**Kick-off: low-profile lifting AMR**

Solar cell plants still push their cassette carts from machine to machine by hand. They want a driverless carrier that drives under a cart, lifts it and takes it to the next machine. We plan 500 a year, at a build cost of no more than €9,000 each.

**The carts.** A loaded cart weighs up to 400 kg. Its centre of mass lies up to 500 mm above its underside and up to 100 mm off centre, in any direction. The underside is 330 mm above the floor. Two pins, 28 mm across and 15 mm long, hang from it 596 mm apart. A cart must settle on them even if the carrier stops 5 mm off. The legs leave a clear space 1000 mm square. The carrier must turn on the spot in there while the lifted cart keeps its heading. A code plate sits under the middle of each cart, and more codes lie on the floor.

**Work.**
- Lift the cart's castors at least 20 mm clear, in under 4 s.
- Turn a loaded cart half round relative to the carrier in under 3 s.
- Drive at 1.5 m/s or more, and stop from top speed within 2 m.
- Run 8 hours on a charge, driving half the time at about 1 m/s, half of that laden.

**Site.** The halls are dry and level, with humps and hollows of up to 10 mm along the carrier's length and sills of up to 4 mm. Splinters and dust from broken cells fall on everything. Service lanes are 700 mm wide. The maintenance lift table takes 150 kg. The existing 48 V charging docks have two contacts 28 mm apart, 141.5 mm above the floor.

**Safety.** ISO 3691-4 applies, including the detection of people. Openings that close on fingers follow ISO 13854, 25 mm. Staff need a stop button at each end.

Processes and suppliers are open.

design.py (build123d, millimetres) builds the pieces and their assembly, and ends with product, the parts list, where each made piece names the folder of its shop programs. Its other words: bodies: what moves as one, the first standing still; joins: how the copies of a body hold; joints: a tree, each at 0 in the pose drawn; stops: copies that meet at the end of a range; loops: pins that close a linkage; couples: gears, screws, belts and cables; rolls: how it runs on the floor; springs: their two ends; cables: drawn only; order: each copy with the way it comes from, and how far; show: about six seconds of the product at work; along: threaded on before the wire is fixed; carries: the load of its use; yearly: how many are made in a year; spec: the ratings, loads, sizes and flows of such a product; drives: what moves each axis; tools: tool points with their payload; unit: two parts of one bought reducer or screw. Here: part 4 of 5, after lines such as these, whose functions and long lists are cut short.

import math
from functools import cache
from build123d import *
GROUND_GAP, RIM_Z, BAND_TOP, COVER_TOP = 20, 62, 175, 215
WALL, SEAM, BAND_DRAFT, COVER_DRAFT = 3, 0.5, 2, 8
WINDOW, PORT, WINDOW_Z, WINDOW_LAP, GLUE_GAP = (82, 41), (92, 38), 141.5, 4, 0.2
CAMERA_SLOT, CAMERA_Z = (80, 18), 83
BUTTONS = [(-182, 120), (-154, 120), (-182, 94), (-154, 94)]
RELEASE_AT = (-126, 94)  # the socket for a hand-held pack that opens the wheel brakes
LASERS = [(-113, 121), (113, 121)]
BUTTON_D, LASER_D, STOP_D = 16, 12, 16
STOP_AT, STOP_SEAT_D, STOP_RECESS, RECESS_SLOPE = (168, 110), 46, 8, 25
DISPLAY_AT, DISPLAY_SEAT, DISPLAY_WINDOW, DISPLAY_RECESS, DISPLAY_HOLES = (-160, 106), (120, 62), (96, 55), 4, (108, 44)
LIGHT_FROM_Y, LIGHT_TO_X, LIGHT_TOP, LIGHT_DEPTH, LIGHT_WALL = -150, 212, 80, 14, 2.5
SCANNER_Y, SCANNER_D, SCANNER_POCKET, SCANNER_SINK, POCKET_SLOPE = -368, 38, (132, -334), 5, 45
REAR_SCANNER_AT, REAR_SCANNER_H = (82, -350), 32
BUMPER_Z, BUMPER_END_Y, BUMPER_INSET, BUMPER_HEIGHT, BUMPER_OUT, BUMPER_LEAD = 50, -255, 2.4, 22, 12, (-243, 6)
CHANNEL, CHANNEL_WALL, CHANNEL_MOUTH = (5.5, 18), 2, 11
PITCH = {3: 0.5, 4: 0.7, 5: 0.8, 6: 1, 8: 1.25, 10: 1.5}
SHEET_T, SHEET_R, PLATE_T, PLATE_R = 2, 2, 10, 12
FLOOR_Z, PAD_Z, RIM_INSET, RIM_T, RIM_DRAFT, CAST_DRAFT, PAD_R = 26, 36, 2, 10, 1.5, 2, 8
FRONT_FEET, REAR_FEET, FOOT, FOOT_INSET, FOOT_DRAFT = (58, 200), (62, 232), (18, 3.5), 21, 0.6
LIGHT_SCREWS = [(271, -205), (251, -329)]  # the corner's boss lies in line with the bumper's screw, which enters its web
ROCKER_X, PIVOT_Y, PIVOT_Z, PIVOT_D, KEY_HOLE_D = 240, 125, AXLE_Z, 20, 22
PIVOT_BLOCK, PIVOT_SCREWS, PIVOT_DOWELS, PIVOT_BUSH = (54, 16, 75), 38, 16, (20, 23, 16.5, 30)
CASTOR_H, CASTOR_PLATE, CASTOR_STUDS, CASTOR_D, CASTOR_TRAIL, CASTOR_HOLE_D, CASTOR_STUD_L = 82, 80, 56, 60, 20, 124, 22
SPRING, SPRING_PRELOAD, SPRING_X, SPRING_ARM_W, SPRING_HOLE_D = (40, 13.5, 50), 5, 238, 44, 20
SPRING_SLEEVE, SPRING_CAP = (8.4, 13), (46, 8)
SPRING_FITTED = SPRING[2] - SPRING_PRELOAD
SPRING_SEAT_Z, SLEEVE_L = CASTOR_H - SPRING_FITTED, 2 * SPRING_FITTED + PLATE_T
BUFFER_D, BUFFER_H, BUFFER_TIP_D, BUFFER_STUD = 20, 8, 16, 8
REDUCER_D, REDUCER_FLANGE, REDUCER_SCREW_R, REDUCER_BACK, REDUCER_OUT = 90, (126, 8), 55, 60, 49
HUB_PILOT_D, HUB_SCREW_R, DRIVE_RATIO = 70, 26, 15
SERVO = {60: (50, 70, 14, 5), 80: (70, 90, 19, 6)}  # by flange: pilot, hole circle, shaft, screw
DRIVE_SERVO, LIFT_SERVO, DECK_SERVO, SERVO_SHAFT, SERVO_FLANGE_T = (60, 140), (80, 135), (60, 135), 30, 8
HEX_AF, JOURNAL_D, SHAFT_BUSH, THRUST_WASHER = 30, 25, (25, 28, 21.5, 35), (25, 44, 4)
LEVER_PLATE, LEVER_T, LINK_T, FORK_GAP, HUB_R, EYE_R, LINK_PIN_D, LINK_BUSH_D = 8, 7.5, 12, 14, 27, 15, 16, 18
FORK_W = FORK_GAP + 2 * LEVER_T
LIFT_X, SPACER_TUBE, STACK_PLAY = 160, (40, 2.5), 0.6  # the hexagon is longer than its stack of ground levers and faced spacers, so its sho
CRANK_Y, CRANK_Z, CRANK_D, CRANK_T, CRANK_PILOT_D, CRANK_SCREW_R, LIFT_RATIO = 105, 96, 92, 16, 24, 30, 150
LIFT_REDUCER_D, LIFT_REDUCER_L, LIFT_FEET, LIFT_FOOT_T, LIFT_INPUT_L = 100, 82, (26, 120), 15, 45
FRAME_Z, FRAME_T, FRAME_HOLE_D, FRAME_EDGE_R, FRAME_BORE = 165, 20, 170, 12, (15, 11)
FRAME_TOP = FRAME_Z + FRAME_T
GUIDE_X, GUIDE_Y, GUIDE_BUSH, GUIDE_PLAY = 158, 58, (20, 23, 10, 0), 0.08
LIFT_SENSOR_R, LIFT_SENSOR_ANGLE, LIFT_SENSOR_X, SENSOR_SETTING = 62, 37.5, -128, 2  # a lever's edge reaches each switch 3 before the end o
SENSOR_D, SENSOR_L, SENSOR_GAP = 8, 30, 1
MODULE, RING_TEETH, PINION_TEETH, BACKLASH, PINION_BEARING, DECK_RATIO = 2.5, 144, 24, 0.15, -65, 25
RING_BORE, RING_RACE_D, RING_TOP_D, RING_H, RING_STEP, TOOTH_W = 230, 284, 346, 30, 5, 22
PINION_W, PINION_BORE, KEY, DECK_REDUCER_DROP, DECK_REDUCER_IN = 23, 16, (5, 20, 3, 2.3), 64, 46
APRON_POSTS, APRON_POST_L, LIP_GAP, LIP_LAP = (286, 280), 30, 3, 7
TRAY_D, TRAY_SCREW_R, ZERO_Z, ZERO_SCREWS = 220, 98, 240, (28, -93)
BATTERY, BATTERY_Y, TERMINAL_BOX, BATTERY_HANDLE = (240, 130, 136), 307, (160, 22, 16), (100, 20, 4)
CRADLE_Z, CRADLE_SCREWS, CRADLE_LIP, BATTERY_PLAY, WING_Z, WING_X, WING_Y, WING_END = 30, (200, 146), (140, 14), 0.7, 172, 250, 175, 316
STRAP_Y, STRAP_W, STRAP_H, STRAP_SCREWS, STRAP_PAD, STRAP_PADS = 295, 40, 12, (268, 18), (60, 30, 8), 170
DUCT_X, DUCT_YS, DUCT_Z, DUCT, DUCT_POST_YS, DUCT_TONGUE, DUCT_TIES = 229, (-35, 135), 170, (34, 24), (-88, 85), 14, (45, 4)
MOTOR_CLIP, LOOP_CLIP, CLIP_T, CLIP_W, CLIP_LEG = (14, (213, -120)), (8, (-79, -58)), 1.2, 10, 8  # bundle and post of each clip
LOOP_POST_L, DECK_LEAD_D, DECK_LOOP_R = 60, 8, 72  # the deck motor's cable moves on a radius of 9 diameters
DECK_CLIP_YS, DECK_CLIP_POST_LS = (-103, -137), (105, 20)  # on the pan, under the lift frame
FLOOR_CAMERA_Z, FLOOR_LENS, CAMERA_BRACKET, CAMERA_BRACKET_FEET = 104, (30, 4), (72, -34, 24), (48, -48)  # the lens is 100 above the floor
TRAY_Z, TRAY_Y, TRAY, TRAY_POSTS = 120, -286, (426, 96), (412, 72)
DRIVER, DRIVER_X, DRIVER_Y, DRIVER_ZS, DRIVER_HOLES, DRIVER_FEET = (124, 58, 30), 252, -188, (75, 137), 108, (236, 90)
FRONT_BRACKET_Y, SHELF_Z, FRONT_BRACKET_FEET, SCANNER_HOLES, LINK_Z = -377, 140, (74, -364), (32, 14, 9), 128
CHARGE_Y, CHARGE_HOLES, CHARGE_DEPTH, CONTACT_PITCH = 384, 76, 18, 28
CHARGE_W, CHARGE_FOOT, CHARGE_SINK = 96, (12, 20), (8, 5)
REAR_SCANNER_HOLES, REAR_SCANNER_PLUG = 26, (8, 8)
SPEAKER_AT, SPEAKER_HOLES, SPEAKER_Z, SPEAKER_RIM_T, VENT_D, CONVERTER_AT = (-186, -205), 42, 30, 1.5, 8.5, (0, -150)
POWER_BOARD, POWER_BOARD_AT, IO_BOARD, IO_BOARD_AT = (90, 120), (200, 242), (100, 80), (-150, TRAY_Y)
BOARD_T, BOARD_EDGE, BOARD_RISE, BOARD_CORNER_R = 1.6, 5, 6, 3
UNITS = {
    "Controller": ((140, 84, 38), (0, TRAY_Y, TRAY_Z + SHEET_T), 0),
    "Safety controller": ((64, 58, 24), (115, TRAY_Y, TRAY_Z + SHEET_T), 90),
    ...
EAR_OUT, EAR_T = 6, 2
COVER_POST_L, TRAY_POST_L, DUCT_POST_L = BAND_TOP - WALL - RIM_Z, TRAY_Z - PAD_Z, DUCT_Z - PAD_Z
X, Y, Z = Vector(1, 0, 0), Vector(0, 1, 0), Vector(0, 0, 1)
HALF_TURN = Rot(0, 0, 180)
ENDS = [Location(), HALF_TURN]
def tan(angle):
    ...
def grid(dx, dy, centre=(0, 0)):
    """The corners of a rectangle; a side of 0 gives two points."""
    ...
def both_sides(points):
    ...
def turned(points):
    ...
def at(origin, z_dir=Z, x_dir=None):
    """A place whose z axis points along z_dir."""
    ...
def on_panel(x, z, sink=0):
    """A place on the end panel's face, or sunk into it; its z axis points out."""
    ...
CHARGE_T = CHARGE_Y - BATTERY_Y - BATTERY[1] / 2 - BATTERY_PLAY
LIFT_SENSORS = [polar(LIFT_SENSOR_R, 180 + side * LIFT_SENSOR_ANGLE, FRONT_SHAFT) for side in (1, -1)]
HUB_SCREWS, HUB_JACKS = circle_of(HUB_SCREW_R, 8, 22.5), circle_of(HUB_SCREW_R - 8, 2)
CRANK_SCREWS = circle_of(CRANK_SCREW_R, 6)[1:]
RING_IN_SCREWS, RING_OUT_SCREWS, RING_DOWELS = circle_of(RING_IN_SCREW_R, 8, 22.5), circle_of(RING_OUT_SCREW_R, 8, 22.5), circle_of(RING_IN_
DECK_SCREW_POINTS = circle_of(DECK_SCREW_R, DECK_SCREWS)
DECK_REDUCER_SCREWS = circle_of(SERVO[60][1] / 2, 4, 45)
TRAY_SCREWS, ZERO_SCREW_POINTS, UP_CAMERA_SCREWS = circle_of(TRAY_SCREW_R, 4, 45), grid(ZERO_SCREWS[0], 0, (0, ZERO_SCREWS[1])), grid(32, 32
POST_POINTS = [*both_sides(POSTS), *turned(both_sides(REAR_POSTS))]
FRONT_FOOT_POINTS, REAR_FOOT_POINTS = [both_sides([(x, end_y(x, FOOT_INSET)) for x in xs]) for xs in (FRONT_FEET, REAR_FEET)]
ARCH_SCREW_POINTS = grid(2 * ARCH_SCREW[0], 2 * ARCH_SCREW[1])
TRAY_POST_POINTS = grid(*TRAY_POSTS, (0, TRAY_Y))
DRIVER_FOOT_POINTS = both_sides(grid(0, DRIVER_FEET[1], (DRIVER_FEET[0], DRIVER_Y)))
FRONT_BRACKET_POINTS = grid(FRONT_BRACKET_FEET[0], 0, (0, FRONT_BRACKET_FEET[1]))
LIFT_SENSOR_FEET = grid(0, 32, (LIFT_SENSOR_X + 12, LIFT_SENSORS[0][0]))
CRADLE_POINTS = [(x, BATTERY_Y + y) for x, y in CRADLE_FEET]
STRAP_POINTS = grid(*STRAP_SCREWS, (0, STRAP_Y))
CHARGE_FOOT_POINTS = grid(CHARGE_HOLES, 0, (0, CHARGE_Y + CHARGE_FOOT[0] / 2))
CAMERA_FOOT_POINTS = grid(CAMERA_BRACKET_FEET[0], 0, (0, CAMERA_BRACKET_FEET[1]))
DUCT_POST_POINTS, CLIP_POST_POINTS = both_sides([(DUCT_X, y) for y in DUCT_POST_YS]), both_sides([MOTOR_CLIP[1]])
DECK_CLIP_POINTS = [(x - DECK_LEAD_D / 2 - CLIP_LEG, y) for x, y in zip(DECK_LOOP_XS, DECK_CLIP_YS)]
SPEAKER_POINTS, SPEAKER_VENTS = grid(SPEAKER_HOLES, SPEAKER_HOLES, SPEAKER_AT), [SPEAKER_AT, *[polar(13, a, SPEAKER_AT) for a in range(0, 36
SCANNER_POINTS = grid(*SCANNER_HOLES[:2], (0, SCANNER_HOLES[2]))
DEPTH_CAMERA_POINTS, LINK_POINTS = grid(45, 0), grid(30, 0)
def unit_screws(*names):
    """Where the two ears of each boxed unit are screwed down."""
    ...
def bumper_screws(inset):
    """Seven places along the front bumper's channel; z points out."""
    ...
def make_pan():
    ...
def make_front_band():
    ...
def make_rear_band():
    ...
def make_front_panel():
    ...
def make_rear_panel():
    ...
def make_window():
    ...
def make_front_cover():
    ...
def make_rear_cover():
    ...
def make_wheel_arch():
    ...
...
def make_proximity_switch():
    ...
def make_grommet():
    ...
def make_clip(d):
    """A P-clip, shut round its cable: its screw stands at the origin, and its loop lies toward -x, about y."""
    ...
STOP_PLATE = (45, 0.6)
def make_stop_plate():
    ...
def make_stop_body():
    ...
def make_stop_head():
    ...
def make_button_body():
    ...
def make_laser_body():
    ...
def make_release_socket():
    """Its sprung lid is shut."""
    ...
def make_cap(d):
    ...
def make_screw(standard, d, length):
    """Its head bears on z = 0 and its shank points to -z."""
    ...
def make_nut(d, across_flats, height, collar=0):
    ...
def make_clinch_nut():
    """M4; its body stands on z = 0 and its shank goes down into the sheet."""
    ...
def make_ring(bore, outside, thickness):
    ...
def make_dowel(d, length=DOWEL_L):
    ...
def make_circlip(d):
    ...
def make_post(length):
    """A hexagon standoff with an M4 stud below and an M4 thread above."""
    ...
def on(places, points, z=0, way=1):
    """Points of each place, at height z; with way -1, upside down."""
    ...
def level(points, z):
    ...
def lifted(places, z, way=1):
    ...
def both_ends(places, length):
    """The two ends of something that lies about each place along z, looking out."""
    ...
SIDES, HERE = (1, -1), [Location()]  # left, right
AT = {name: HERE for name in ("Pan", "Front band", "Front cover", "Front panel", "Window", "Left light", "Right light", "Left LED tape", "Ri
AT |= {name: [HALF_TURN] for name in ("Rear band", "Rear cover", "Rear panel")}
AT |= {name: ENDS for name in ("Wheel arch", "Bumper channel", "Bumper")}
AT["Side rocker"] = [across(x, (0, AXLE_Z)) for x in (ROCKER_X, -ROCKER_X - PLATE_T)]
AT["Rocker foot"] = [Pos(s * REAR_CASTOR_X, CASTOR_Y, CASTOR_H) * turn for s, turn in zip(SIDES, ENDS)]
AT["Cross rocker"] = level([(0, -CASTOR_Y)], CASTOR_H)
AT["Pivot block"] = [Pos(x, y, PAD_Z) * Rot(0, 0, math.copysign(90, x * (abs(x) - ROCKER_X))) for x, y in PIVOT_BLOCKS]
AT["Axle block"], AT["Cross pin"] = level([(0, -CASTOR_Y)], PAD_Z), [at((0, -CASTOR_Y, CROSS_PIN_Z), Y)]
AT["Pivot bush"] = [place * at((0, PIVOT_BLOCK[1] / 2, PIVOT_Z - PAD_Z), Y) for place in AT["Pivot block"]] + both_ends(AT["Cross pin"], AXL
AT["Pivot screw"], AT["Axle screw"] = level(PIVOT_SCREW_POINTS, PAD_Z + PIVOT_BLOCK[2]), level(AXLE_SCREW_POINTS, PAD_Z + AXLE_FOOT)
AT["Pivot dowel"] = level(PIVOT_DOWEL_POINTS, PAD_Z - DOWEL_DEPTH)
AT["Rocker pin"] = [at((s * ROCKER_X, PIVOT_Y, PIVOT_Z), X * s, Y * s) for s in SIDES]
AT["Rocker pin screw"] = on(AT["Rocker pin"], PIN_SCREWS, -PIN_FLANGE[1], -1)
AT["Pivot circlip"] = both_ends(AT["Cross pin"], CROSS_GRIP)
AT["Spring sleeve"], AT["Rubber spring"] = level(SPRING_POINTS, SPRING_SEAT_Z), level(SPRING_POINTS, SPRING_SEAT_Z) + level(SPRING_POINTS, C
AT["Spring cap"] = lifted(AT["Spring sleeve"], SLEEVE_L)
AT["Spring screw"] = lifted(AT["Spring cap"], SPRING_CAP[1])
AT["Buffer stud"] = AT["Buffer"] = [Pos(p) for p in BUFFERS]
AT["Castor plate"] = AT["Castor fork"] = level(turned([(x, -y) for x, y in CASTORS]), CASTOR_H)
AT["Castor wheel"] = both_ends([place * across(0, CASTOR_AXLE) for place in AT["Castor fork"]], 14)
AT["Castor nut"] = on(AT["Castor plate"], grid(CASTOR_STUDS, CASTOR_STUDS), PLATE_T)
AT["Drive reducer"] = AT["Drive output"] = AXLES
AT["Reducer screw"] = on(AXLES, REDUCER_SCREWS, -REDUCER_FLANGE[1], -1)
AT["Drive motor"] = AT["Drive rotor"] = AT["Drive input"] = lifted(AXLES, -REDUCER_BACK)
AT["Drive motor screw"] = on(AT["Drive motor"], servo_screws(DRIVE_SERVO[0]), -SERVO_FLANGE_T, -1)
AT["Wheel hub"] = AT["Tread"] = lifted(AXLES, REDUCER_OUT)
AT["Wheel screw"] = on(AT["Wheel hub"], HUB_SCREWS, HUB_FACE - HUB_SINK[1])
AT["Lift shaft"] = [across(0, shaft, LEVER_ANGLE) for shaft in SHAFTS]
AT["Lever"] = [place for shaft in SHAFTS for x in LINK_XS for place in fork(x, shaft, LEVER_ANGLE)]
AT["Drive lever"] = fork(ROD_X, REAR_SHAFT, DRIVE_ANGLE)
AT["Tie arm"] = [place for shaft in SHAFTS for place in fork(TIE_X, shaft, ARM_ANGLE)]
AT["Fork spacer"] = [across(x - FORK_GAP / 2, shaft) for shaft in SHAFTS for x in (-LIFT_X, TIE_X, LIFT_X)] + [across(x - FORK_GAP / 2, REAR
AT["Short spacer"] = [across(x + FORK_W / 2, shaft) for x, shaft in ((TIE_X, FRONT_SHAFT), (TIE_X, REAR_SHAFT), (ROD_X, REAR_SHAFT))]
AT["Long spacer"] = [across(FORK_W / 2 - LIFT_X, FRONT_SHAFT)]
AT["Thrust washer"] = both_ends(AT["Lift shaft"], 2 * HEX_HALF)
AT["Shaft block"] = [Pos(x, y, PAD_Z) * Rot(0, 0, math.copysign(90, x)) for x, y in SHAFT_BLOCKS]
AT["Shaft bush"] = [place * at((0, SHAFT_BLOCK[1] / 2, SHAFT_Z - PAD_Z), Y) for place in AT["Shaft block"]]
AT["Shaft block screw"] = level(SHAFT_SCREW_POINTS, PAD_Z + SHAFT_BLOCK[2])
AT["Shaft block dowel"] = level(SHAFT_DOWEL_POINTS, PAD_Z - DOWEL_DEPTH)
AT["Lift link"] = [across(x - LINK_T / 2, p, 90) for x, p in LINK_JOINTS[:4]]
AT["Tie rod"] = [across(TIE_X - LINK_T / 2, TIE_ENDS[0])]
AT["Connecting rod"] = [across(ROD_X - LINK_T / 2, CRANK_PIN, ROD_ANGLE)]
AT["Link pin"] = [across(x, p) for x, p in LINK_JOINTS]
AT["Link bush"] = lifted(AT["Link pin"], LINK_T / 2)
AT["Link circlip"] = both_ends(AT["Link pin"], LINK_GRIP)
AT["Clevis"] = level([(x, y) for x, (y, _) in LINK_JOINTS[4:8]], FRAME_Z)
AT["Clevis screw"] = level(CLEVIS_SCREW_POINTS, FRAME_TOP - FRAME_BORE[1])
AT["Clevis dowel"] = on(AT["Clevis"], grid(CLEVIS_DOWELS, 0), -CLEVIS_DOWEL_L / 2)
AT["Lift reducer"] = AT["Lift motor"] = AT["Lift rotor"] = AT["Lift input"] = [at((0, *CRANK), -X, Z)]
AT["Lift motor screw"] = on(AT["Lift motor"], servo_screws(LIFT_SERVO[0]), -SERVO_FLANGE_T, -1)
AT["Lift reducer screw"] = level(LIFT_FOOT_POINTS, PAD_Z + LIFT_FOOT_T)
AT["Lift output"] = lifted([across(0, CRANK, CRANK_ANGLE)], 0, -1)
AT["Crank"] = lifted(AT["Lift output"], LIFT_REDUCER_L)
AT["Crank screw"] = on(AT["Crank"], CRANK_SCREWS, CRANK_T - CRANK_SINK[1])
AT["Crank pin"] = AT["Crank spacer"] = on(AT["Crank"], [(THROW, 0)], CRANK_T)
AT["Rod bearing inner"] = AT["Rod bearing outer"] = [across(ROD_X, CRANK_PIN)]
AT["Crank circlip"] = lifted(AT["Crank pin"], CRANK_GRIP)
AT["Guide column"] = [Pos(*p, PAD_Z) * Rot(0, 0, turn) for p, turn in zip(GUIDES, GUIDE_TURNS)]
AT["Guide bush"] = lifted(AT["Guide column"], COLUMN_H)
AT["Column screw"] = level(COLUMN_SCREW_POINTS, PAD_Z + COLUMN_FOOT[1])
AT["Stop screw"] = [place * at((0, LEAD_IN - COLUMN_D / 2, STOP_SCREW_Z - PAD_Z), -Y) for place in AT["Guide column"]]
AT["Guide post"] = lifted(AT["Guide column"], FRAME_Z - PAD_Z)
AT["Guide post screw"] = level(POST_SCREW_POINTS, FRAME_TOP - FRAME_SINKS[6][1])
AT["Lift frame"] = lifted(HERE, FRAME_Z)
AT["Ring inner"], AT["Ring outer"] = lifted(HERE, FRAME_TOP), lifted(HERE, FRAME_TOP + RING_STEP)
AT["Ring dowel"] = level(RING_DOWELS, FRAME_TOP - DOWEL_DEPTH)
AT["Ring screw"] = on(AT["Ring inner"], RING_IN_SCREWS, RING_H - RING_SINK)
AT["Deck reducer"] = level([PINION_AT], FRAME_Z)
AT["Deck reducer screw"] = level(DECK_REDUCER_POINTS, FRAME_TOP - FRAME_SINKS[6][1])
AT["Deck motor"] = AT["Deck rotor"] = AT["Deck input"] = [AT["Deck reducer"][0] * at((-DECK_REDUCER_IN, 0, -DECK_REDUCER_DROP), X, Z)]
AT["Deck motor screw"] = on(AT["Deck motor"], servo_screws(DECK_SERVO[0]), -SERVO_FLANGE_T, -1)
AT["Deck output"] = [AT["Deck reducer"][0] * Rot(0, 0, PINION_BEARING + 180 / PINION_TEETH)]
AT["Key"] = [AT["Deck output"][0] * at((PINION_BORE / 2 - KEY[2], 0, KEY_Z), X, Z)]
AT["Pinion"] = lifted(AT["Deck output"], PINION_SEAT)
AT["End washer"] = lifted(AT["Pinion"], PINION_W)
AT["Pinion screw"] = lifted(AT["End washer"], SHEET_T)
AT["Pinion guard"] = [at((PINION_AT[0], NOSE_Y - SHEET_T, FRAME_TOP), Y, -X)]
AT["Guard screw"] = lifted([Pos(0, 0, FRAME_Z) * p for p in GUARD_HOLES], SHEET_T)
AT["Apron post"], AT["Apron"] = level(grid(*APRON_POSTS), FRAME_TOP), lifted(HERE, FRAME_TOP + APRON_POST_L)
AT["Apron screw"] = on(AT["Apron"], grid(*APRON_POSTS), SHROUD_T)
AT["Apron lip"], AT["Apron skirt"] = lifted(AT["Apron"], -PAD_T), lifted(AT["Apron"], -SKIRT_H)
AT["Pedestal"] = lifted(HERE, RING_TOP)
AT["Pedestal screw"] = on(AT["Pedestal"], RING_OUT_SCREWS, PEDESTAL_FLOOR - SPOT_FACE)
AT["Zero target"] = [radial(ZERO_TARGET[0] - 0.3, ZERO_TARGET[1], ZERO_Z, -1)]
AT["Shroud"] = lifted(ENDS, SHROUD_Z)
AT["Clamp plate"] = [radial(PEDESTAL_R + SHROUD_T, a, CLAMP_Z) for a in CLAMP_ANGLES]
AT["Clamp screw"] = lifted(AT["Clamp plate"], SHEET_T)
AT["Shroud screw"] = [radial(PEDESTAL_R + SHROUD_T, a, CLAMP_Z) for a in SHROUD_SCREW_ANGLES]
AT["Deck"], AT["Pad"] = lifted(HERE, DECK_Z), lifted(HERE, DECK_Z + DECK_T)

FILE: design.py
AT["Deck screw"], AT["Socket"] = on(AT["Pad"], DECK_SCREW_POINTS), on(AT["Pad"], SOCKETS)

# Sensors on the lift
AT["Camera tray"], AT["Up camera"] = lifted(HERE, FRAME_TOP), [Pos(0, 0, FRAME_TOP) * Rot(0, 0, 90)]
AT["Up camera screw"], AT["Camera tray screw"] = level(UP_CAMERA_SCREWS, TRAY_TOP), level(TRAY_SCREWS, TRAY_TOP)
AT["Grommet"] = level([TRAY_CABLE_HOLE], FRAME_TOP)
AT["Zero bracket"] = level([(0, ZERO_BRACKET_Y)], TRAY_TOP)
AT["Zero bracket screw"] = level(ZERO_SCREW_POINTS, TRAY_TOP + SHEET_T)
AT["Limit bracket"] = [Pos(LIFT_SENSOR_X, LIFT_SENSOR_MIDDLE, PAD_Z) * Rot(0, 0, -90)]
AT["Limit bracket screw"] = level(LIFT_SENSOR_FEET, PAD_Z + SHEET_T)
SWITCH_HOLES = [*[at((LIFT_SENSOR_X + SHEET_T / 2, *p), -X) for p in LIFT_SENSORS], at((0, ZERO_BRACKET_Y + SHEET_T / 2, ZERO_Z), -Y)]
AT["Proximity switch"] = [*[at((FORK_W / 2 - LIFT_X + SENSOR_GAP, *p), -X) for p in LIFT_SENSORS], at((0, 5 + 0.3 + SENSOR_GAP - ZERO_TARGET[0], ZERO_Z), -Y)]
AT["Switch nut"] = both_ends(SWITCH_HOLES, SHEET_T)

# Electrics on the chassis
AT |= {name: [Pos(place) * Rot(0, 0, turn)] for name, (_, place, turn) in UNITS.items()}
AT["Floor unit screw"] = level(unit_screws("Converter", "Brake resistor"), PAD_Z + EAR_T)
AT["Camera bracket"], AT["Camera bracket screw"] = lifted(HERE, PAD_Z), level(CAMERA_FOOT_POINTS, PAD_Z + SHEET_T)
AT["Camera nut"], AT["Floor camera screw"] = on(HERE, unit_screws("Floor camera"), FLOOR_CAMERA_Z - SHEET_T, -1), level(unit_screws("Floor camera"), FLOOR_CAMERA_Z + EAR_T)
AT["Duct post"], AT["Cable duct"], AT["Duct screw"] = level(DUCT_POST_POINTS, PAD_Z), level(grid(2 * DUCT_X, 0), DUCT_Z), level(DUCT_POST_POINTS, DUCT_Z + SHEET_T)
AT["Clip post"], AT["Loop post"] = level(CLIP_POST_POINTS, PAD_Z), level([LOOP_CLIP[1]], TRAY_Z - LOOP_POST_L)
AT["Lead post"], AT["Frame post"] = level(DECK_CLIP_POINTS[:1], PAD_Z), on(HERE, DECK_CLIP_POINTS[1:], FRAME_Z, -1)
AT["Motor clip"], AT["Loop clip"] = [Pos(*p, TRAY_Z) * Rot(0, 0, turn) for p, turn in zip(CLIP_POST_POINTS, (180, 0))], [Pos(*LOOP_CLIP[1], TRAY_Z) * Rot(0, 0, -90)]
AT["Lead clip"] = [post * Pos(0, 0, length) * HALF_TURN for post, length in zip(AT["Lead post"] + AT["Frame post"], DECK_CLIP_POST_LS)]
AT["Clip screw"] = lifted(AT["Motor clip"] + AT["Loop clip"] + AT["Lead clip"], 2 * CLIP_T)
AT["Unit screw"] = level(unit_screws("Controller", "Safety controller", "Network switch"), TRAY_Z + SHEET_T + EAR_T) + level(unit_screws("Router", "Contactor"), WING_Z + SHEET_T + EAR_T)
AT["Speaker"] = [Pos(*SPEAKER_AT, SPEAKER_Z) * Rot(0, 0, -90)]
AT["Speaker screw"] = level(SPEAKER_POINTS, SPEAKER_Z + SPEAKER_RIM_T)
AT["Driver bracket"] = [Pos(s * (DRIVER_X + SHEET_T), DRIVER_Y, PAD_Z) * Rot(0, 0, s * 90) for s in SIDES]
AT["Driver bracket screw"] = level(DRIVER_FOOT_POINTS, PAD_Z + SHEET_T)
AT["Driver"] = [at((s * DRIVER_X, DRIVER_Y, z), X * -s, Y) for s in SIDES for z in DRIVER_ZS]
AT["Driver screw"] = on(AT["Driver"], grid(DRIVER_HOLES, 0), -SHEET_T, -1)
AT["Tray post"] = level(TRAY_POST_POINTS, PAD_Z)
AT["Control tray"] = level([(0, TRAY_Y)], TRAY_Z)
AT["Tray screw"] = level(TRAY_POST_POINTS, TRAY_Z + SHEET_T)
AT["Standoff"] = level(IO_STANDOFFS, TRAY_Z) + level(POWER_STANDOFFS, WING_Z)
AT["Tray nut"] = on(AT["Control tray"], TRAY_UNIT_POINTS, 0, -1)
AT["IO board"], AT["Power board"] = level([IO_BOARD_AT], TRAY_Z + SHEET_T + BOARD_RISE), level([POWER_BOARD_AT], WING_Z + SHEET_T + BOARD_RISE)
AT["Board screw"] = lifted(AT["Standoff"], SHEET_T + BOARD_RISE + BOARD_T)
AT["Scanner bracket"] = level([(0, FRONT_BRACKET_Y)], PAD_Z)
AT["Scanner bracket screw"] = level(FRONT_BRACKET_POINTS, PAD_Z + SHEET_T)
AT["Scanner"] = level([(0, SCANNER_Y)], SHELF_Z)
AT["Depth camera"], AT["Data link"] = [[at((0, FRONT_BRACKET_Y, z), -Y, X)] for z in (CAMERA_Z, LINK_Z)]
AT["Sensor screw"] = [p for name, points in (("Scanner", SCANNER_POINTS), ("Depth camera", DEPTH_CAMERA_POINTS), ("Data link", LINK_POINTS)) for p in on(AT[name], points, -SHEET_T, -1)]
AT["Battery cradle"], AT["Battery"] = [level([(0, BATTERY_Y)], z) for z in (CRADLE_Z, CRADLE_Z + SHEET_T)]
AT["Cradle nut"] = on(AT["Battery cradle"], WING_NUTS, WING_Z - CRADLE_Z, -1)
AT["Cradle screw"] = level(CRADLE_POINTS, CRADLE_Z + SHEET_T)
AT["Battery strap"] = level([(0, STRAP_Y)], WING_Z + SHEET_T)
AT["Strap pad"] = on(AT["Battery strap"], grid(STRAP_PADS, 0))
AT["Strap screw"] = level(STRAP_POINTS, WING_Z + 2 * SHEET_T)
AT["Charge bracket"], AT["Charge bracket screw"] = level([(0, CHARGE_Y)], PAD_Z), level(CHARGE_FOOT_POINTS, PAD_Z + CHARGE_FOOT[1])
AT["Charge socket"] = [at((0, CHARGE_Y, WINDOW_Z), Y, X)]
AT["Charge contact"] = on(AT["Charge socket"], grid(CONTACT_PITCH, 0), CHARGE_DEPTH / 2)
AT["Charge socket screw"] = on(AT["Charge socket"], grid(CHARGE_HOLES, 0), CHARGE_SINK[1] - CHARGE_T, -1)

# Skin and what sits in it
STOP_SEATS = [end * on_panel(*STOP_AT, STOP_RECESS) for end in ENDS]
AT["Stop plate"] = STOP_SEATS
AT["Stop button"] = AT["Stop head"] = lifted(STOP_SEATS, STOP_PLATE[1])
AT["Lit button"] = AT["Lit cap"] = [on_panel(*BUTTONS[0])]
AT["Button"] = AT["Button cap"] = [on_panel(*p) for p in BUTTONS[1:]]
AT["Release socket"] = [on_panel(*RELEASE_AT)]
AT["Line laser"] = AT["Laser lens"] = [on_panel(*p) for p in LASERS]
AT["Button nut"] = lifted(STOP_SEATS, -WALL, -1) + lifted(AT["Lit button"] + AT["Button"] + AT["Release socket"], -WALL - 0.06, -1)
AT["Laser nut"] = lifted(AT["Line laser"], -WALL - 0.02, -1)
AT["Display"] = lifted([HALF_TURN * on_panel(*DISPLAY_AT, DISPLAY_RECESS)], -WALL)
AT["Display screw"] = on(AT["Display"], grid(*DISPLAY_HOLES), WALL)
AT["Panel screw"] = level(FRONT_FOOT_POINTS + turned(REAR_FOOT_POINTS), RIM_Z + FOOT[1] - 12 * tan(FOOT_DRAFT))
AT["Light screw"] = level(both_sides(LIGHT_SCREWS), RIM_Z + LIGHT_WALL)
AT["Arch screw"] = level(ARCH_SCREW_POINTS, RIM_Z + WALL)
AT["Channel screw"] = [end * p for end in ENDS for p in bumper_screws(BUMPER_INSET - CHANNEL_WALL)]
AT["Cover post"], AT["Cover screw"] = level(POST_POINTS, RIM_Z), level(POST_POINTS, BAND_TOP + WALL)
AT["Rear scanner"] = level(turned([REAR_SCANNER_AT]), BAND_TOP + WALL)
AT["Rear scanner screw"] = on(AT["Rear scanner"], grid(REAR_SCANNER_HOLES, 0), -WALL, -1)

# Screws on wheels, rockers, springs, crank, pinion, ring and deck, and the stop screws, carry a locking patch that their names leave out
SCREWS = {
    "Pivot screw": ("ISO4762", 8, 90), "Axle screw": ("ISO4762", 10, 30), "Spring screw": ("ISO4762", 8, 120), "Rocker pin screw": ("ISO10642", 6, 16), "Reducer screw": ("ISO4762", 8, 16), "Drive motor screw": ("ISO4762", 5, 20), "Wheel screw": ("ISO4762", 5, 16),
    "Shaft block screw": ("ISO4762", 8, 90), "Clevis screw": ("ISO4762", 8, 20), "Lift motor screw": ("ISO4762", 6, 20), "Lift reducer screw": ("ISO4762", 10, 30), "Crank screw": ("ISO4762", 8, 20),
    "Column screw": ("ISO4762", 6, 25), "Stop screw": ("ISO4026", 5, 10), "Guide post screw": ("ISO4762", 6, 20),
    "Ring screw": ("ISO4762", 8, 40), "Deck reducer screw": ("ISO4762", 6, 25), "Deck motor screw": ("ISO4762", 5, 20), "Pinion screw": ("ISO7380", 5, 12), "Apron screw": ("ISO7380", 4, 10), "Guard screw": ("ISO7380", 4, 8),
    "Pedestal screw": ("ISO4762", 8, 25), "Zero target": ("ISO4762", 5, 10), "Clamp screw": ("ISO7380", 5, 16), "Shroud screw": ("ISO7380", 5, 16), "Deck screw": ("ISO10642", 8, 25),
    "Up camera screw": ("ISO4762", 3, 8), "Camera tray screw": ("ISO4762", 4, 10), "Zero bracket screw": ("ISO4762", 5, 14), "Limit bracket screw": ("ISO4762", 5, 12),
    "Floor unit screw": ("ISO4762", 4, 10), "Unit screw": ("ISO4762", 4, 8), "Speaker screw": ("ISO4762", 3, 8), "Driver bracket screw": ("ISO4762", 5, 12), "Driver screw": ("ISO7380", 4, 8),
    "Tray screw": ("ISO4762", 4, 10), "Board screw": ("ISO4762", 3, 6), "Scanner bracket screw": ("ISO4762", 5, 12), "Sensor screw": ("ISO4762", 3, 8),
    "Cradle screw": ("ISO4762", 5, 12), "Strap screw": ("ISO4762", 4, 8), "Charge bracket screw": ("ISO4762", 6, 35), "Charge socket screw": ("ISO4762", 4, 12),
    "Camera bracket screw": ("ISO4762", 5, 12), "Floor camera screw": ("ISO4762", 4, 8), "Duct screw": ("ISO7380", 4, 10), "Clip screw": ("ISO7380", 4, 10), "Rear scanner screw": ("ISO7380", 3, 8),
    "Display screw": ("ISO7380", 3, 8), "Panel screw": ("ISO4762", 4, 12), "Light screw": ("ISO4762", 3, 8), "Arch screw": ("ISO4762", 4, 12), "Channel screw": ("ISO10642", 3, 10), "Cover screw": ("ISO10642", 4, 16),
}  # fmt: skip

if __name__ == "__main__":
    assembly = Compound(children=[
        *[p * make_pan() for p in AT["Pan"]],  # Pan
        *[p * make_front_band() for p in AT["Front band"]],  # Front band
        *[p * make_front_cover() for p in AT["Front cover"]],  # Front cover
        *[p * make_front_panel() for p in AT["Front panel"]],  # Front panel
        *[p * make_window() for p in AT["Window"]],  # Window
        *[p * make_left_light() for p in AT["Left light"]],  # Left light
        *[p * make_right_light() for p in AT["Right light"]],  # Right light
        *[p * make_left_led_tape() for p in AT["Left LED tape"]],  # Left LED tape
        *[p * make_right_led_tape() for p in AT["Right LED tape"]],  # Right LED tape
        *[p * make_rear_band() for p in AT["Rear band"]],  # Rear band
        *[p * make_rear_cover() for p in AT["Rear cover"]],  # Rear cover
        *[p * make_rear_panel() for p in AT["Rear panel"]],  # Rear panel
        *[p * make_wheel_arch() for p in AT["Wheel arch"]],  # Wheel arch
        *[p * make_bumper_channel() for p in AT["Bumper channel"]],  # Bumper channel
        *[p * make_bumper() for p in AT["Bumper"]],  # Bumper
        *[p * make_side_rocker() for p in AT["Side rocker"]],  # Side rocker
        *[p * make_rocker_foot() for p in AT["Rocker foot"]],  # Rocker foot
        *[p * make_cross_rocker() for p in AT["Cross rocker"]],  # Cross rocker
        *[p * make_pivot_block() for p in AT["Pivot block"]],  # Pivot block
        *[p * make_axle_block() for p in AT["Axle block"]],  # Axle block
        *[p * make_bush(*PIVOT_BUSH) for p in AT["Pivot bush"]],  # Pivot bush
        *[p * make_screw(*SCREWS["Pivot screw"]) for p in AT["Pivot screw"]],  # Pivot screw
        *[p * make_screw(*SCREWS["Axle screw"]) for p in AT["Axle screw"]],  # Axle screw
        *[p * make_dowel(8) for p in AT["Pivot dowel"]],  # Pivot dowel
        *[p * make_rocker_pin() for p in AT["Rocker pin"]],  # Rocker pin
        *[p * make_screw(*SCREWS["Rocker pin screw"]) for p in AT["Rocker pin screw"]],  # Rocker pin screw
        *[p * make_cross_pin() for p in AT["Cross pin"]],  # Cross pin
        *[p * make_circlip(PIVOT_D) for p in AT["Pivot circlip"]],  # Pivot circlip
        *[p * make_ring(SPRING[1], SPRING[0], SPRING_FITTED) for p in AT["Rubber spring"]],  # Rubber spring
        *[p * make_ring(*SPRING_SLEEVE, SLEEVE_L) for p in AT["Spring sleeve"]],  # Spring sleeve
        *[p * make_spring_cap() for p in AT["Spring cap"]],  # Spring cap
        *[p * make_screw(*SCREWS["Spring screw"]) for p in AT["Spring screw"]],  # Spring screw
        *[p * make_buffer_stud() for p in AT["Buffer stud"]],  # Buffer stud
        *[p * make_buffer() for p in AT["Buffer"]],  # Buffer
        *[p * make_castor_plate() for p in AT["Castor plate"]],  # Castor plate
        *[p * make_castor_fork() for p in AT["Castor fork"]],  # Castor fork
        *[p * make_castor_wheel() for p in AT["Castor wheel"]],  # Castor wheel
        *[p * make_nut(8, 13, 6.8, 2.4) for p in AT["Castor nut"]],  # Castor nut
        *[p * make_drive_reducer() for p in AT["Drive reducer"]],  # Drive reducer
        *[p * make_drive_output() for p in AT["Drive output"]],  # Drive output
        *[p * make_screw(*SCREWS["Reducer screw"]) for p in AT["Reducer screw"]],  # Reducer screw
        *[p * make_servo_case(*DRIVE_SERVO) for p in AT["Drive motor"]],  # Drive motor
        *[p * make_servo_rotor(*DRIVE_SERVO) for p in AT["Drive rotor"]],  # Drive rotor

        *[p * make_input_sleeve(DRIVE_SERVO[0], REDUCER_BACK) for p in AT["Drive input"]],  # Drive input
        *[p * make_screw(*SCREWS["Drive motor screw"]) for p in AT["Drive motor screw"]],  # Drive motor screw
        *[p * make_wheel_hub() for p in AT["Wheel hub"]],  # Wheel hub
        *[p * make_tread() for p in AT["Tread"]],  # Tread
        *[p * make_screw(*SCREWS["Wheel screw"]) for p in AT["Wheel screw"]],  # Wheel screw
        *[p * make_lift_shaft() for p in AT["Lift shaft"]],  # Lift shaft
        *[p * make_lever() for p in AT["Lever"]],  # Lever
        *[p * make_drive_lever() for p in AT["Drive lever"]],  # Drive lever
        *[p * make_tie_arm() for p in AT["Tie arm"]],  # Tie arm
        *[p * make_fork_spacer() for p in AT["Fork spacer"]],  # Fork spacer
        *[p * make_short_spacer() for p in AT["Short spacer"]],  # Short spacer
        *[p * make_long_spacer() for p in AT["Long spacer"]],  # Long spacer
        *[p * make_ring(*THRUST_WASHER) for p in AT["Thrust washer"]],  # Thrust washer
        *[p * make_shaft_block() for p in AT["Shaft block"]],  # Shaft block
        *[p * make_bush(*SHAFT_BUSH) for p in AT["Shaft bush"]],  # Shaft bush
        *[p * make_screw(*SCREWS["Shaft block screw"]) for p in AT["Shaft block screw"]],  # Shaft block screw
        *[p * make_dowel(6) for p in AT["Shaft block dowel"]],  # Shaft block dowel
        *[p * make_lift_link() for p in AT["Lift link"]],  # Lift link
        *[p * make_tie_rod() for p in AT["Tie rod"]],  # Tie rod
        *[p * make_connecting_rod() for p in AT["Connecting rod"]],  # Connecting rod
        *[p * make_link_pin() for p in AT["Link pin"]],  # Link pin
        *[p * make_bush(LINK_PIN_D, LINK_BUSH_D, LINK_T, 0) for p in AT["Link bush"]],  # Link bush
        *[p * make_circlip(LINK_PIN_D) for p in AT["Link circlip"]],  # Link circlip
        *[p * make_clevis() for p in AT["Clevis"]],  # Clevis
        *[p * make_dowel(6, CLEVIS_DOWEL_L) for p in AT["Clevis dowel"]],  # Clevis dowel
        *[p * make_screw(*SCREWS["Clevis screw"]) for p in AT["Clevis screw"]],  # Clevis screw
        *[p * make_lift_reducer() for p in AT["Lift reducer"]],  # Lift reducer
        *[p * make_servo_case(*LIFT_SERVO) for p in AT["Lift motor"]],  # Lift motor
        *[p * make_servo_rotor(*LIFT_SERVO) for p in AT["Lift rotor"]],  # Lift rotor
        *[p * make_input_sleeve(LIFT_SERVO[0], LIFT_INPUT_L) for p in AT["Lift input"]],  # Lift input
        *[p * make_screw(*SCREWS["Lift motor screw"]) for p in AT["Lift motor screw"]],  # Lift motor screw
        *[p * make_screw(*SCREWS["Lift reducer screw"]) for p in AT["Lift reducer screw"]],  # Lift reducer screw
        *[p * make_lift_output() for p in AT["Lift output"]],  # Lift output
        *[p * make_crank() for p in AT["Crank"]],  # Crank
        *[p * make_screw(*SCREWS["Crank screw"]) for p in AT["Crank screw"]],  # Crank screw
        *[p * make_crank_pin() for p in AT["Crank pin"]],  # Crank pin
        *[p * make_crank_spacer() for p in AT["Crank spacer"]],  # Crank spacer
        *[p * make_rod_bearing_inner() for p in AT["Rod bearing inner"]],  # Rod bearing inner
        *[p * make_rod_bearing_outer() for p in AT["Rod bearing outer"]],  # Rod bearing outer
        *[p * make_circlip(CRANK_PIN_D) for p in AT["Crank circlip"]],  # Crank circlip
        *[p * make_guide_column() for p in AT["Guide column"]],  # Guide column
        *[p * make_bush(*GUIDE_BUSH) for p in AT["Guide bush"]],  # Guide bush
        *[p * make_screw(*SCREWS["Column screw"]) for p in AT["Column screw"]],  # Column screw
        *[p * make_screw(*SCREWS["Stop screw"]) for p in AT["Stop screw"]],  # Stop screw
        *[p * make_guide_post() for p in AT["Guide post"]],  # Guide post
        *[p * make_screw(*SCREWS["Guide post screw"]) for p in AT["Guide post screw"]],  # Guide post screw
        *[p * make_lift_frame() for p in AT["Lift frame"]],  # Lift frame
        *[p * make_ring_inner() for p in AT["Ring inner"]],  # Ring inner
        *[p * make_ring_outer() for p in AT["Ring outer"]],  # Ring outer
        *[p * make_dowel(8) for p in AT["Ring dowel"]],  # Ring dowel
        *[p * make_screw(*SCREWS["Ring screw"]) for p in AT["Ring screw"]],  # Ring screw
        *[p * make_deck_reducer() for p in AT["Deck reducer"]],  # Deck reducer
        *[p * make_screw(*SCREWS["Deck reducer screw"]) for p in AT["Deck reducer screw"]],  # Deck reducer screw
        *[p * make_servo_case(*DECK_SERVO) for p in AT["Deck motor"]],  # Deck motor
        *[p * make_servo_rotor(*DECK_SERVO) for p in AT["Deck rotor"]],  # Deck rotor
        *[p * make_input_sleeve(DECK_SERVO[0], DECK_REDUCER_IN + 5) for p in AT["Deck input"]],  # Deck input
        *[p * make_screw(*SCREWS["Deck motor screw"]) for p in AT["Deck motor screw"]],  # Deck motor screw
        *[p * make_deck_output() for p in AT["Deck output"]],  # Deck output
        *[p * make_key() for p in AT["Key"]],  # Key
        *[p * make_pinion() for p in AT["Pinion"]],  # Pinion
        *[p * make_end_washer() for p in AT["End washer"]],  # End washer
        *[p * make_screw(*SCREWS["Pinion screw"]) for p in AT["Pinion screw"]],  # Pinion screw
        *[p * make_pinion_guard() for p in AT["Pinion guard"]],  # Pinion guard
        *[p * make_screw(*SCREWS["Guard screw"]) for p in AT["Guard screw"]],  # Guard screw
        *[p * make_post(APRON_POST_L) for p in AT["Apron post"]],  # Apron post
        *[p * make_apron() for p in AT["Apron"]],  # Apron
        *[p * make_apron_lip() for p in AT["Apron lip"]],  # Apron lip
        *[p * make_apron_skirt() for p in AT["Apron skirt"]],  # Apron skirt
        *[p * make_screw(*SCREWS["Apron screw"]) for p in AT["Apron screw"]],  # Apron screw
        *[p * make_pedestal() for p in AT["Pedestal"]],  # Pedestal
        *[p * make_screw(*SCREWS["Pedestal screw"]) for p in AT["Pedestal screw"]],  # Pedestal screw
        *[p * make_screw(*SCREWS["Zero target"]) for p in AT["Zero target"]],  # Zero target
        *[p * make_shroud() for p in AT["Shroud"]],  # Shroud
        *[p * make_clamp_plate() for p in AT["Clamp plate"]],  # Clamp plate
        *[p * make_screw(*SCREWS["Clamp screw"]) for p in AT["Clamp screw"]],  # Clamp screw
        *[p * make_screw(*SCREWS["Shroud screw"]) for p in AT["Shroud screw"]],  # Shroud screw
        *[p * make_deck() for p in AT["Deck"]],  # Deck
        *[p * make_pad() for p in AT["Pad"]],  # Pad
        *[p * make_screw(*SCREWS["Deck screw"]) for p in AT["Deck screw"]],  # Deck screw
        *[p * make_socket() for p in AT["Socket"]],  # Socket
        *[p * make_camera_tray() for p in AT["Camera tray"]],  # Camera tray
        *[p * make_up_camera() for p in AT["Up camera"]],  # Up camera
        *[p * make_screw(*SCREWS["Up camera screw"]) for p in AT["Up camera screw"]],  # Up camera screw
        *[p * make_screw(*SCREWS["Camera tray screw"]) for p in AT["Camera tray screw"]],  # Camera tray screw
        *[p * make_grommet() for p in AT["Grommet"]],  # Grommet
        *[p * make_zero_bracket() for p in AT["Zero bracket"]],  # Zero bracket
        *[p * make_screw(*SCREWS["Zero bracket screw"]) for p in AT["Zero bracket screw"]],  # Zero bracket screw
        *[p * make_limit_bracket() for p in AT["Limit bracket"]],  # Limit bracket
        *[p * make_screw(*SCREWS["Limit bracket screw"]) for p in AT["Limit bracket screw"]],  # Limit bracket screw
        *[p * make_proximity_switch() for p in AT["Proximity switch"]],  # Proximity switch
        *[p * make_nut(SENSOR_D, 13, 4) for p in AT["Switch nut"]],  # Switch nut
        *[p * make_unit("Controller") for p in AT["Controller"]],  # Controller
        *[p * make_unit("Safety controller") for p in AT["Safety controller"]],  # Safety controller
        *[p * make_unit("Network switch") for p in AT["Network switch"]],  # Network switch
        *[p * make_unit("Router") for p in AT["Router"]],  # Router
        *[p * make_unit("Contactor") for p in AT["Contactor"]],  # Contactor
        *[p * make_unit("Converter") for p in AT["Converter"]],  # Converter
        *[p * make_unit("Brake resistor") for p in AT["Brake resistor"]],  # Brake resistor
        *[p * make_unit("Floor camera") for p in AT["Floor camera"]],  # Floor camera
        *[p * make_screw(*SCREWS["Floor camera screw"]) for p in AT["Floor camera screw"]],  # Floor camera screw
        *[p * make_camera_bracket() for p in AT["Camera bracket"]],  # Camera bracket
        *[p * make_clinch_nut() for p in AT["Camera nut"]],  # Camera nut
        *[p * make_screw(*SCREWS["Camera bracket screw"]) for p in AT["Camera bracket screw"]],  # Camera bracket screw
        *[p * make_post(DUCT_POST_L) for p in AT["Duct post"]],  # Duct post
        *[p * make_cable_duct() for p in AT["Cable duct"]],  # Cable duct
        *[p * make_screw(*SCREWS["Duct screw"]) for p in AT["Duct screw"]],  # Duct screw
        *[p * make_post(TRAY_POST_L) for p in AT["Clip post"]],  # Clip post
        *[p * make_clip(MOTOR_CLIP[0]) for p in AT["Motor clip"]],  # Motor clip
        *[p * make_clip(LOOP_CLIP[0]) for p in AT["Loop clip"]],  # Loop clip
        *[p * make_post(LOOP_POST_L) for p in AT["Loop post"]],  # Loop post
        *[p * make_post(DECK_CLIP_POST_LS[0]) for p in AT["Lead post"]],  # Lead post
        *[p * make_post(DECK_CLIP_POST_LS[1]) for p in AT["Frame post"]],  # Frame post
        *[p * make_clip(DECK_LEAD_D) for p in AT["Lead clip"]],  # Lead clip
        *[p * make_screw(*SCREWS["Clip screw"]) for p in AT["Clip screw"]],  # Clip screw
        *[p * make_screw(*SCREWS["Floor unit screw"]) for p in AT["Floor unit screw"]],  # Floor unit screw
        *[p * make_screw(*SCREWS["Unit screw"]) for p in AT["Unit screw"]],  # Unit screw
        *[p * make_speaker() for p in AT["Speaker"]],  # Speaker
        *[p * make_screw(*SCREWS["Speaker screw"]) for p in AT["Speaker screw"]],  # Speaker screw
        *[p * make_driver_bracket() for p in AT["Driver bracket"]],  # Driver bracket
        *[p * make_screw(*SCREWS["Driver bracket screw"]) for p in AT["Driver bracket screw"]],  # Driver bracket screw
        *[p * make_driver() for p in AT["Driver"]],  # Driver
        *[p * make_screw(*SCREWS["Driver screw"]) for p in AT["Driver screw"]],  # Driver screw
        *[p * make_post(TRAY_POST_L) for p in AT["Tray post"]],  # Tray post
        *[p * make_control_tray() for p in AT["Control tray"]],  # Control tray
        *[p * make_screw(*SCREWS["Tray screw"]) for p in AT["Tray screw"]],  # Tray screw
        *[p * make_ring(3, STANDOFF_D, SHEET_T + BOARD_RISE) for p in AT["Standoff"]],  # Standoff
        *[p * make_clinch_nut() for p in AT["Tray nut"]],  # Tray nut
        *[p * make_io_board() for p in AT["IO board"]],  # IO board
        *[p * make_power_board() for p in AT["Power board"]],  # Power board
        *[p * make_screw(*SCREWS["Board screw"]) for p in AT["Board screw"]],  # Board screw
        *[p * make_scanner_bracket() for p in AT["Scanner bracket"]],  # Scanner bracket
        *[p * make_screw(*SCREWS["Scanner bracket screw"]) for p in AT["Scanner bracket screw"]],  # Scanner bracket screw
        *[p * make_scanner() for p in AT["Scanner"]],  # Scanner
        *[p * make_rear_scanner() for p in AT["Rear scanner"]],  # Rear scanner
        *[p * make_screw(*SCREWS["Rear scanner screw"]) for p in AT["Rear scanner screw"]],  # Rear scanner screw
        *[p * make_depth_camera() for p in AT["Depth camera"]],  # Depth camera
        *[p * make_data_link() for p in AT["Data link"]],  # Data link
        *[p * make_screw(*SCREWS["Sensor screw"]) for p in AT["Sensor screw"]],  # Sensor screw
        *[p * make_battery_cradle() for p in AT["Battery cradle"]],  # Battery cradle
        *[p * make_battery() for p in AT["Battery"]],  # Battery
        *[p * make_battery_strap() for p in AT["Battery strap"]],  # Battery strap
        *[p * make_clinch_nut() for p in AT["Cradle nut"]],  # Cradle nut
        *[p * make_strap_pad() for p in AT["Strap pad"]],  # Strap pad
        *[p * make_screw(*SCREWS["Cradle screw"]) for p in AT["Cradle screw"]],  # Cradle screw
        *[p * make_screw(*SCREWS["Strap screw"]) for p in AT["Strap screw"]],  # Strap screw
        *[p * make_charge_bracket() for p in AT["Charge bracket"]],  # Charge bracket
        *[p * make_screw(*SCREWS["Charge bracket screw"]) for p in AT["Charge bracket screw"]],  # Charge bracket screw
        *[p * make_charge_socket() for p in AT["Charge socket"]],  # Charge socket
        *[p * make_charge_contact() for p in AT["Charge contact"]],  # Charge contact
        *[p * make_screw(*SCREWS["Charge socket screw"]) for p in AT["Charge socket screw"]],  # Charge socket screw
        *[p * make_stop_plate() for p in AT["Stop plate"]],  # Stop plate
        *[p * make_stop_body() for p in AT["Stop button"]],  # Stop button
        *[p * make_stop_head() for p in AT["Stop head"]],  # Stop head
        *[p * make_button_body() for p in AT["Lit button"]],  # Lit button

        *[p * make_cap(12) for p in AT["Lit cap"]],  # Lit cap
        *[p * make_button_body() for p in AT["Button"]],  # Button
        *[p * make_cap(12) for p in AT["Button cap"]],  # Button cap
        *[p * make_release_socket() for p in AT["Release socket"]],  # Release socket
        *[p * make_laser_body() for p in AT["Line laser"]],  # Line laser
        *[p * make_cap(9) for p in AT["Laser lens"]],  # Laser lens
        *[p * make_nut(BUTTON_D, 19, 2.5) for p in AT["Button nut"]],  # Button nut
        *[p * make_nut(LASER_D, 14, 2) for p in AT["Laser nut"]],  # Laser nut
        *[p * make_display() for p in AT["Display"]],  # Display
        *[p * make_screw(*SCREWS["Display screw"]) for p in AT["Display screw"]],  # Display screw
        *[p * make_screw(*SCREWS["Panel screw"]) for p in AT["Panel screw"]],  # Panel screw
        *[p * make_screw(*SCREWS["Light screw"]) for p in AT["Light screw"]],  # Light screw
        *[p * make_screw(*SCREWS["Arch screw"]) for p in AT["Arch screw"]],  # Arch screw
        *[p * make_screw(*SCREWS["Channel screw"]) for p in AT["Channel screw"]],  # Channel screw
        *[p * make_post(COVER_POST_L) for p in AT["Cover post"]],  # Cover post
        *[p * make_screw(*SCREWS["Cover screw"]) for p in AT["Cover screw"]],  # Cover screw
    ])  # fmt: skip


# ---------------------------------------------------------------- The product
def made(folder, material, finish, **more):
    return {"folder": folder, "material": material, "finish": finish, **more}


def bought(name, material, finish, grams, threads=(), **more):
    return {"bought": name, "material": material, "finish": finish, "grams": grams, **({"threads": list(threads)} if threads else {}), **more}


def thread(points, d, z0, z1, male=False, pitch=None, place=Location()):
    ends = lambda p: [list((place * Pos(*p, z)).position) for z in (z0, z1)]
    return [{"male": male, "d": d, "pitch": pitch or PITCH[d], "from": ends(p)[0], "to": ends(p)[1]} for p in points]


def servo_threads(frame, face):
    return thread(servo_screws(frame), SERVO[frame][3], 0, -14, place=face)


def each(name, *numbers):
    return [f"{name}-{k}" for k in numbers or range(1, len(AT[name]) + 1)]


def share(name, k, parts=2):
    """The kth of equal shares of a piece's copies."""
    count = len(AT[name]) // parts
    return each(name, *range((k - 1) * count + 1, k * count + 1))


def every(*names):
    return [copy for name in names for copy in each(name)]


def place_of(copy):
    name, k = copy.rsplit("-", 1)
    return AT[name][int(k) - 1]


def axis_of(copy):
    return [round(v, 6) + 0 for v in Plane(place_of(copy)).z_dir]


def put(copies, way=Z, travel=300):
    return [{"put": [copies] if isinstance(copies, str) else copies, "from": list(way), "travel": travel}]


def fit(copies, travel=None, way=1):
    """Each copy comes in along its own axis; those that point the same way go in together."""
    copies, steps = each(copies) if isinstance(copies, str) else copies, []
    name = copies[0].rsplit("-", 1)[0]
    for axis in dict.fromkeys(tuple(axis_of(c)) for c in copies):
        steps += put([c for c in copies if tuple(axis_of(c)) == axis], Vector(axis) * way, travel or SCREWS[name][2] + 1)
    return steps


def aside(name, *steps):
    return [{"group": name, "steps": [step for part in steps for step in part]}]


def joint(name, on_body, copy, axis=None, **more):
    return {"name": name, "type": "hinge", "on": on_body, "moves": name, "at": list(place_of(copy).position), "axis": list(axis or axis_of(copy)), **more}


def loop(first, second, pin):
    return {"between": [first, second], "at": list(place_of(pin).position), "axis": list(X)}


CENTRE, ALU, STEEL, PIN_STEEL, SHEET, SHELL = [(0, 0)], "aluminium 6061-T6", "structural steel S355", "steel C45", "galvanised steel DX51D", "PC-ABS"
BLACK, WHITE, ZINC = "#17181b plastic", "#e9eaee plastic", "zinc steel"
DRIVE_MOTOR = "servo motor 48 V 500 W, 60 flange, 1.6 N m, 3000 rpm, with holding brake and 17 bit encoder"
LIFT_MOTOR = "servo motor 48 V 750 W, 80 flange, 2.4 N m, 3000 rpm, with holding brake and 17 bit encoder"
DECK_MOTOR = "servo motor 48 V 400 W, 60 flange, 1.27 N m, 3000 rpm, with holding brake and 17 bit encoder"
DRIVE_REDUCER = f"planetary wheel reducer {DRIVE_RATIO}:1, 50 N m, flange output on taper roller bearings, sealed, keyed input"
LIFT_REDUCER = f"cycloidal reducer {LIFT_RATIO}:1, 300 N m, foot mounted, flange output, sealed, keyed input"
DECK_REDUCER = f"right-angle planetary reducer {DECK_RATIO}:1, 40 N m, keyed shaft {PINION_BORE}, sealed, keyed input"
SLEWING_RING = f"four-point slewing ring bearing {RING_BORE} x 365 x 35, {RING_TEETH} outside teeth module {MODULE}, sealed"
CASTOR = f"twin-wheel swivel castor {CASTOR_D} x 20 polyurethane, plate with four M8 studs, 300 kg"
BUFFER = f"rubber buffer with stud {BUFFER_D} x {BUFFER_H}, M6 x {BUFFER_STUD}"
ROD_BEARING_NAME = "spherical plain bearing GE 20 C, 20 x 35 x 16"
STOP_BUTTON = "short emergency stop switch M16, mushroom 30, two NC contacts, 24 V 2 A, with plug"
BUTTON, LIT_BUTTON = "black momentary push switch M16, 24 V 2 A, with plug", "blue-lit momentary push switch M16, two contacts, 24 V 2 A, with plug"
LASER, CHARGE = "line laser module M12, red, 24 V 0.5 W, class 2", "charging socket 60 V 30 A, two sprung contacts"
BUSH = ("mild steel strip with sintered bronze and PTFE lining", "tin-plated steel")

PIECES = {
    # The pan is heat treated to T6 (yield strength 165 MPa, 55 in fatigue); the pedestal is used as cast (85 MPa)
    "Pan": made("pan", "aluminium A356", "#17181b paint"),  # A356-T6
    "Front band": made("front_band", SHELL, WHITE), "Rear band": made("rear_band", SHELL, WHITE),
    "Front cover": made("front_cover", SHELL, BLACK), "Rear cover": made("rear_cover", SHELL, BLACK),
    "Front panel": made("front_panel", SHELL, "#1b1c21 plastic"), "Rear panel": made("rear_panel", SHELL, "#1b1c21 plastic"),
    "Window": made("window", "PC", "#0c0d12 plastic"), "Wheel arch": made("wheel_arch", SHELL, BLACK),
    "Left light": made("left_light", "PC", "#35f08a plastic"), "Right light": made("right_light", "PC", "#35f08a plastic"),
    "Bumper channel": made("bumper_channel", "aluminium 6063-T6", "#17181b paint"),
    "Side rocker": made("side_rocker", STEEL, ZINC), "Rocker foot": made("rocker_foot", STEEL, ZINC), "Cross rocker": made("cross_rocker", STEEL, ZINC), "Spring cap": made("spring_cap", STEEL, ZINC),
    "Pivot block": made("pivot_block", ALU, "aluminium"), "Axle block": made("axle_block", ALU, "aluminium"), "Rocker pin": made("rocker_pin", PIN_STEEL, "bright steel"), "Cross pin": made("cross_pin", PIN_STEEL, "bright steel"),
    "Wheel hub": made("wheel_hub", ALU, "#2b2d33 paint"), "Tread": made("tread", "TPU", "#55575b plastic"),
    "Lift shaft": made("lift_shaft", PIN_STEEL, "blackened steel"), "Lever": made("lever", STEEL, ZINC), "Drive lever": made("drive_lever", STEEL, ZINC), "Tie arm": made("tie_arm", STEEL, ZINC),
    "Fork spacer": made("fork_spacer", ALU, "aluminium"), "Short spacer": made("short_spacer", ALU, "aluminium"), "Long spacer": made("long_spacer", ALU, "aluminium"),
    "Shaft block": made("shaft_block", ALU, "aluminium"), "Lift link": made("lift_link", STEEL, ZINC), "Tie rod": made("tie_rod", STEEL, ZINC), "Connecting rod": made("connecting_rod", STEEL, ZINC),
    "Link pin": made("link_pin", PIN_STEEL, "bright steel"), "Clevis": made("clevis", ALU, "aluminium"),
    "Crank": made("crank", "alloy steel 42CrMo4", "blackened steel"), "Crank pin": made("crank_pin", "alloy steel 42CrMo4", "blackened steel"), "Crank spacer": made("crank_spacer", ALU, "aluminium"),
    "Guide column": made("guide_column", ALU, "aluminium"), "Guide post": made("guide_post", PIN_STEEL, "bright steel"), "Lift frame": made("lift_frame", ALU, "#17181b paint"),
    "Pinion": made("pinion", "case-hardening steel 16MnCr5", "blackened steel"), "End washer": made("end_washer", "steel DC01", ZINC),
    "Pedestal": made("pedestal", "aluminium A356", "#17181b paint"), "Shroud": made("shroud", "aluminium 5052-H32", "#17181b paint"), "Clamp plate": made("clamp_plate", "steel DC01", ZINC),
    "Apron": made("apron", "PC", BLACK), "Apron skirt": made("apron_skirt", "PC", BLACK), "Apron lip": made("apron_lip", "rubber", "black rubber"), "Charge bracket": made("charge_bracket", ALU, "aluminium"),
    "Deck": made("deck", ALU, "#202227 paint"), "Pad": made("pad", "rubber", "#2a2c33 rubber"), "Socket": made("socket", ALU, "aluminium"),
    **{name: made(name.lower().replace(" ", "_"), SHEET, ZINC) for name in ("Pinion guard", "Zero bracket", "Limit bracket", "Driver bracket", "Control tray", "Scanner bracket", "Battery cradle", "Battery strap", "Camera bracket", "Cable duct")},
    "Camera tray": made("camera_tray", SHEET, "#17181b paint"), "IO board": made("io_board", "FR4", "green"), "Power board": made("power_board", "FR4", "green"),
    # Drives and bearings
    "Drive motor": bought(DRIVE_MOTOR, "aluminium", "black paint", 1500), "Drive rotor": bought(DRIVE_MOTOR, "steel", "bright steel", 550),
    "Lift motor": bought(LIFT_MOTOR, "aluminium", "black paint", 2400), "Lift rotor": bought(LIFT_MOTOR, "steel", "bright steel", 900),
    "Deck motor": bought(DECK_MOTOR, "aluminium", "black paint", 1350), "Deck rotor": bought(DECK_MOTOR, "steel", "bright steel", 480),
    "Drive reducer": bought(DRIVE_REDUCER, "steel", "blackened steel", 2700, servo_threads(DRIVE_SERVO[0], DRIVE_INPUT)),
    "Drive output": bought(DRIVE_REDUCER, "steel", "bright steel", 1000, thread(HUB_SCREWS, 5, REDUCER_OUT, REDUCER_OUT - 14)), "Drive input": bought(DRIVE_REDUCER, "steel", "bright steel", 180),
    "Lift reducer": bought(LIFT_REDUCER, "cast iron", "dark grey paint", 4200, servo_threads(LIFT_SERVO[0], LIFT_INPUT)),
    "Lift output": bought(LIFT_REDUCER, "steel", "bright steel", 1250, thread(CRANK_SCREWS, 8, LIFT_REDUCER_L, LIFT_REDUCER_L - 18)), "Lift input": bought(LIFT_REDUCER, "steel", "bright steel", 170),
    "Deck reducer": bought(DECK_REDUCER, "aluminium", "aluminium", 1500, thread(DECK_REDUCER_SCREWS, 6, 0, -14) + servo_threads(DECK_SERVO[0], DECK_INPUT)),
    "Deck output": bought(DECK_REDUCER, "steel", "bright steel", 210, thread(CENTRE, 5, SHAFT_END, SHAFT_END - 13)), "Deck input": bought(DECK_REDUCER, "steel", "bright steel", 150),
    "Ring inner": bought(SLEWING_RING, "steel", "blackened steel", 5100), "Ring outer": bought(SLEWING_RING, "steel", "blackened steel", 8300, thread(RING_OUT_SCREWS, 8, RING_H, RING_H - 20)),
    "Rod bearing inner": bought(ROD_BEARING_NAME, "steel", "bright steel", 32), "Rod bearing outer": bought(ROD_BEARING_NAME, "steel", "blackened steel", 33),
    "Castor plate": bought(CASTOR, "steel", ZINC, 420, thread(grid(CASTOR_STUDS, CASTOR_STUDS), 8, 0, CASTOR_STUD_L, True)), "Castor fork": bought(CASTOR, "steel", ZINC, 380), "Castor wheel": bought(CASTOR, "polyurethane", "dark grey plastic", 110),
    "Buffer stud": bought(BUFFER, "steel", ZINC, 6, thread(CENTRE, 6, 0, -BUFFER_STUD, True)), "Buffer": bought(BUFFER, "rubber", "black rubber", 3),
    "Rubber spring": bought(f"elastomer spring ISO 10069-1 CR, {SPRING[0]} across, bore {SPRING[1]}, free length {SPRING[2]}, 70 Shore A", "rubber CR", "black rubber", 76),
    "Spring sleeve": bought(f"spacer sleeve {SPRING_SLEEVE[0]} x {SPRING_SLEEVE[1]} x {SLEEVE_L}, steel", "steel", ZINC, 61),
    "Pivot bush": bought("flanged composite bush 20 x 23 x 16.5, flange 30", *BUSH, 16), "Shaft bush": bought("flanged composite bush 25 x 28 x 21.5, flange 35", *BUSH, 24),
    "Guide bush": bought("dry plain bush, PTFE lined, 20 x 23 x 10", *BUSH, 7.6), "Link bush": bought("dry plain bush, PTFE lined, 16 x 18 x 12", *BUSH, 5),
    "Thrust washer": bought("thrust washer 25 x 44 x 4, hardened steel", "steel", "bright steel", 32),
    "Key": bought("parallel key DIN6885 A 5 x 5 x 20, steel C45", "steel C45", "bright steel", 3.7),
    **{name: bought("shaft circlip DIN 471 20 x 1.2, groove 19 x 1.3", "spring steel", "blackened spring steel", 1.3, flexible=True) for name in ("Pivot circlip", "Crank circlip")},
    "Link circlip": bought("shaft circlip DIN 471 16 x 1, groove 15.2 x 1.1", "spring steel", "blackened spring steel", 0.76, flexible=True),
    # Electrics
    "Battery": bought("lithium-ion (NMC) battery 48 V 30 Ah, 60 A peak, with BMS protection, fuse, thermistors, wake input, CAN and lifting strap", "steel", "dark grey paint", 8500),
    "Driver": bought("servo driver 48 V, 20 A, 50 A peak, CAN, with 24 V logic input, brake chopper, two-channel safe torque off, safe brake output and encoder output", "aluminium", "black paint", 300, thread(grid(DRIVER_HOLES, 0), 4, 0, 9)),
    "Controller": bought("navigation controller 24 V 18 W with inertial sensor, CAN and Ethernet", "aluminium", "black paint", 650),
    "Safety controller": bought("two-channel safety controller 24 V 3 W, with speed monitoring and delayed 2 A outputs", "PC", "yellow plastic", 180),
    "Network switch": bought("Ethernet switch, 5 ports with 24 V passive PoE, 24 V 2 W", "aluminium", "blue paint", 110),
    "Router": bought("5G and Wi-Fi router 24 V 6 W with inside antennas", "ABS", "black plastic", 140),
    "Contactor": bought("DC contactor 60 V 100 A with mirror contact, coil 24 V 2 W", "PA6", "black plastic", 190),
    "Converter": bought("isolated DC converter 48 V to 24 V, 150 W", "aluminium", "aluminium", 220),
    "Brake resistor": bought("aluminium-clad braking resistor 2.2 ohm, 5 kJ a stop, with plug", "aluminium", "aluminium", 130),
    "Floor camera": bought("code camera with ring light, Ethernet, 24 V 4 W", "aluminium", "black paint", 130),
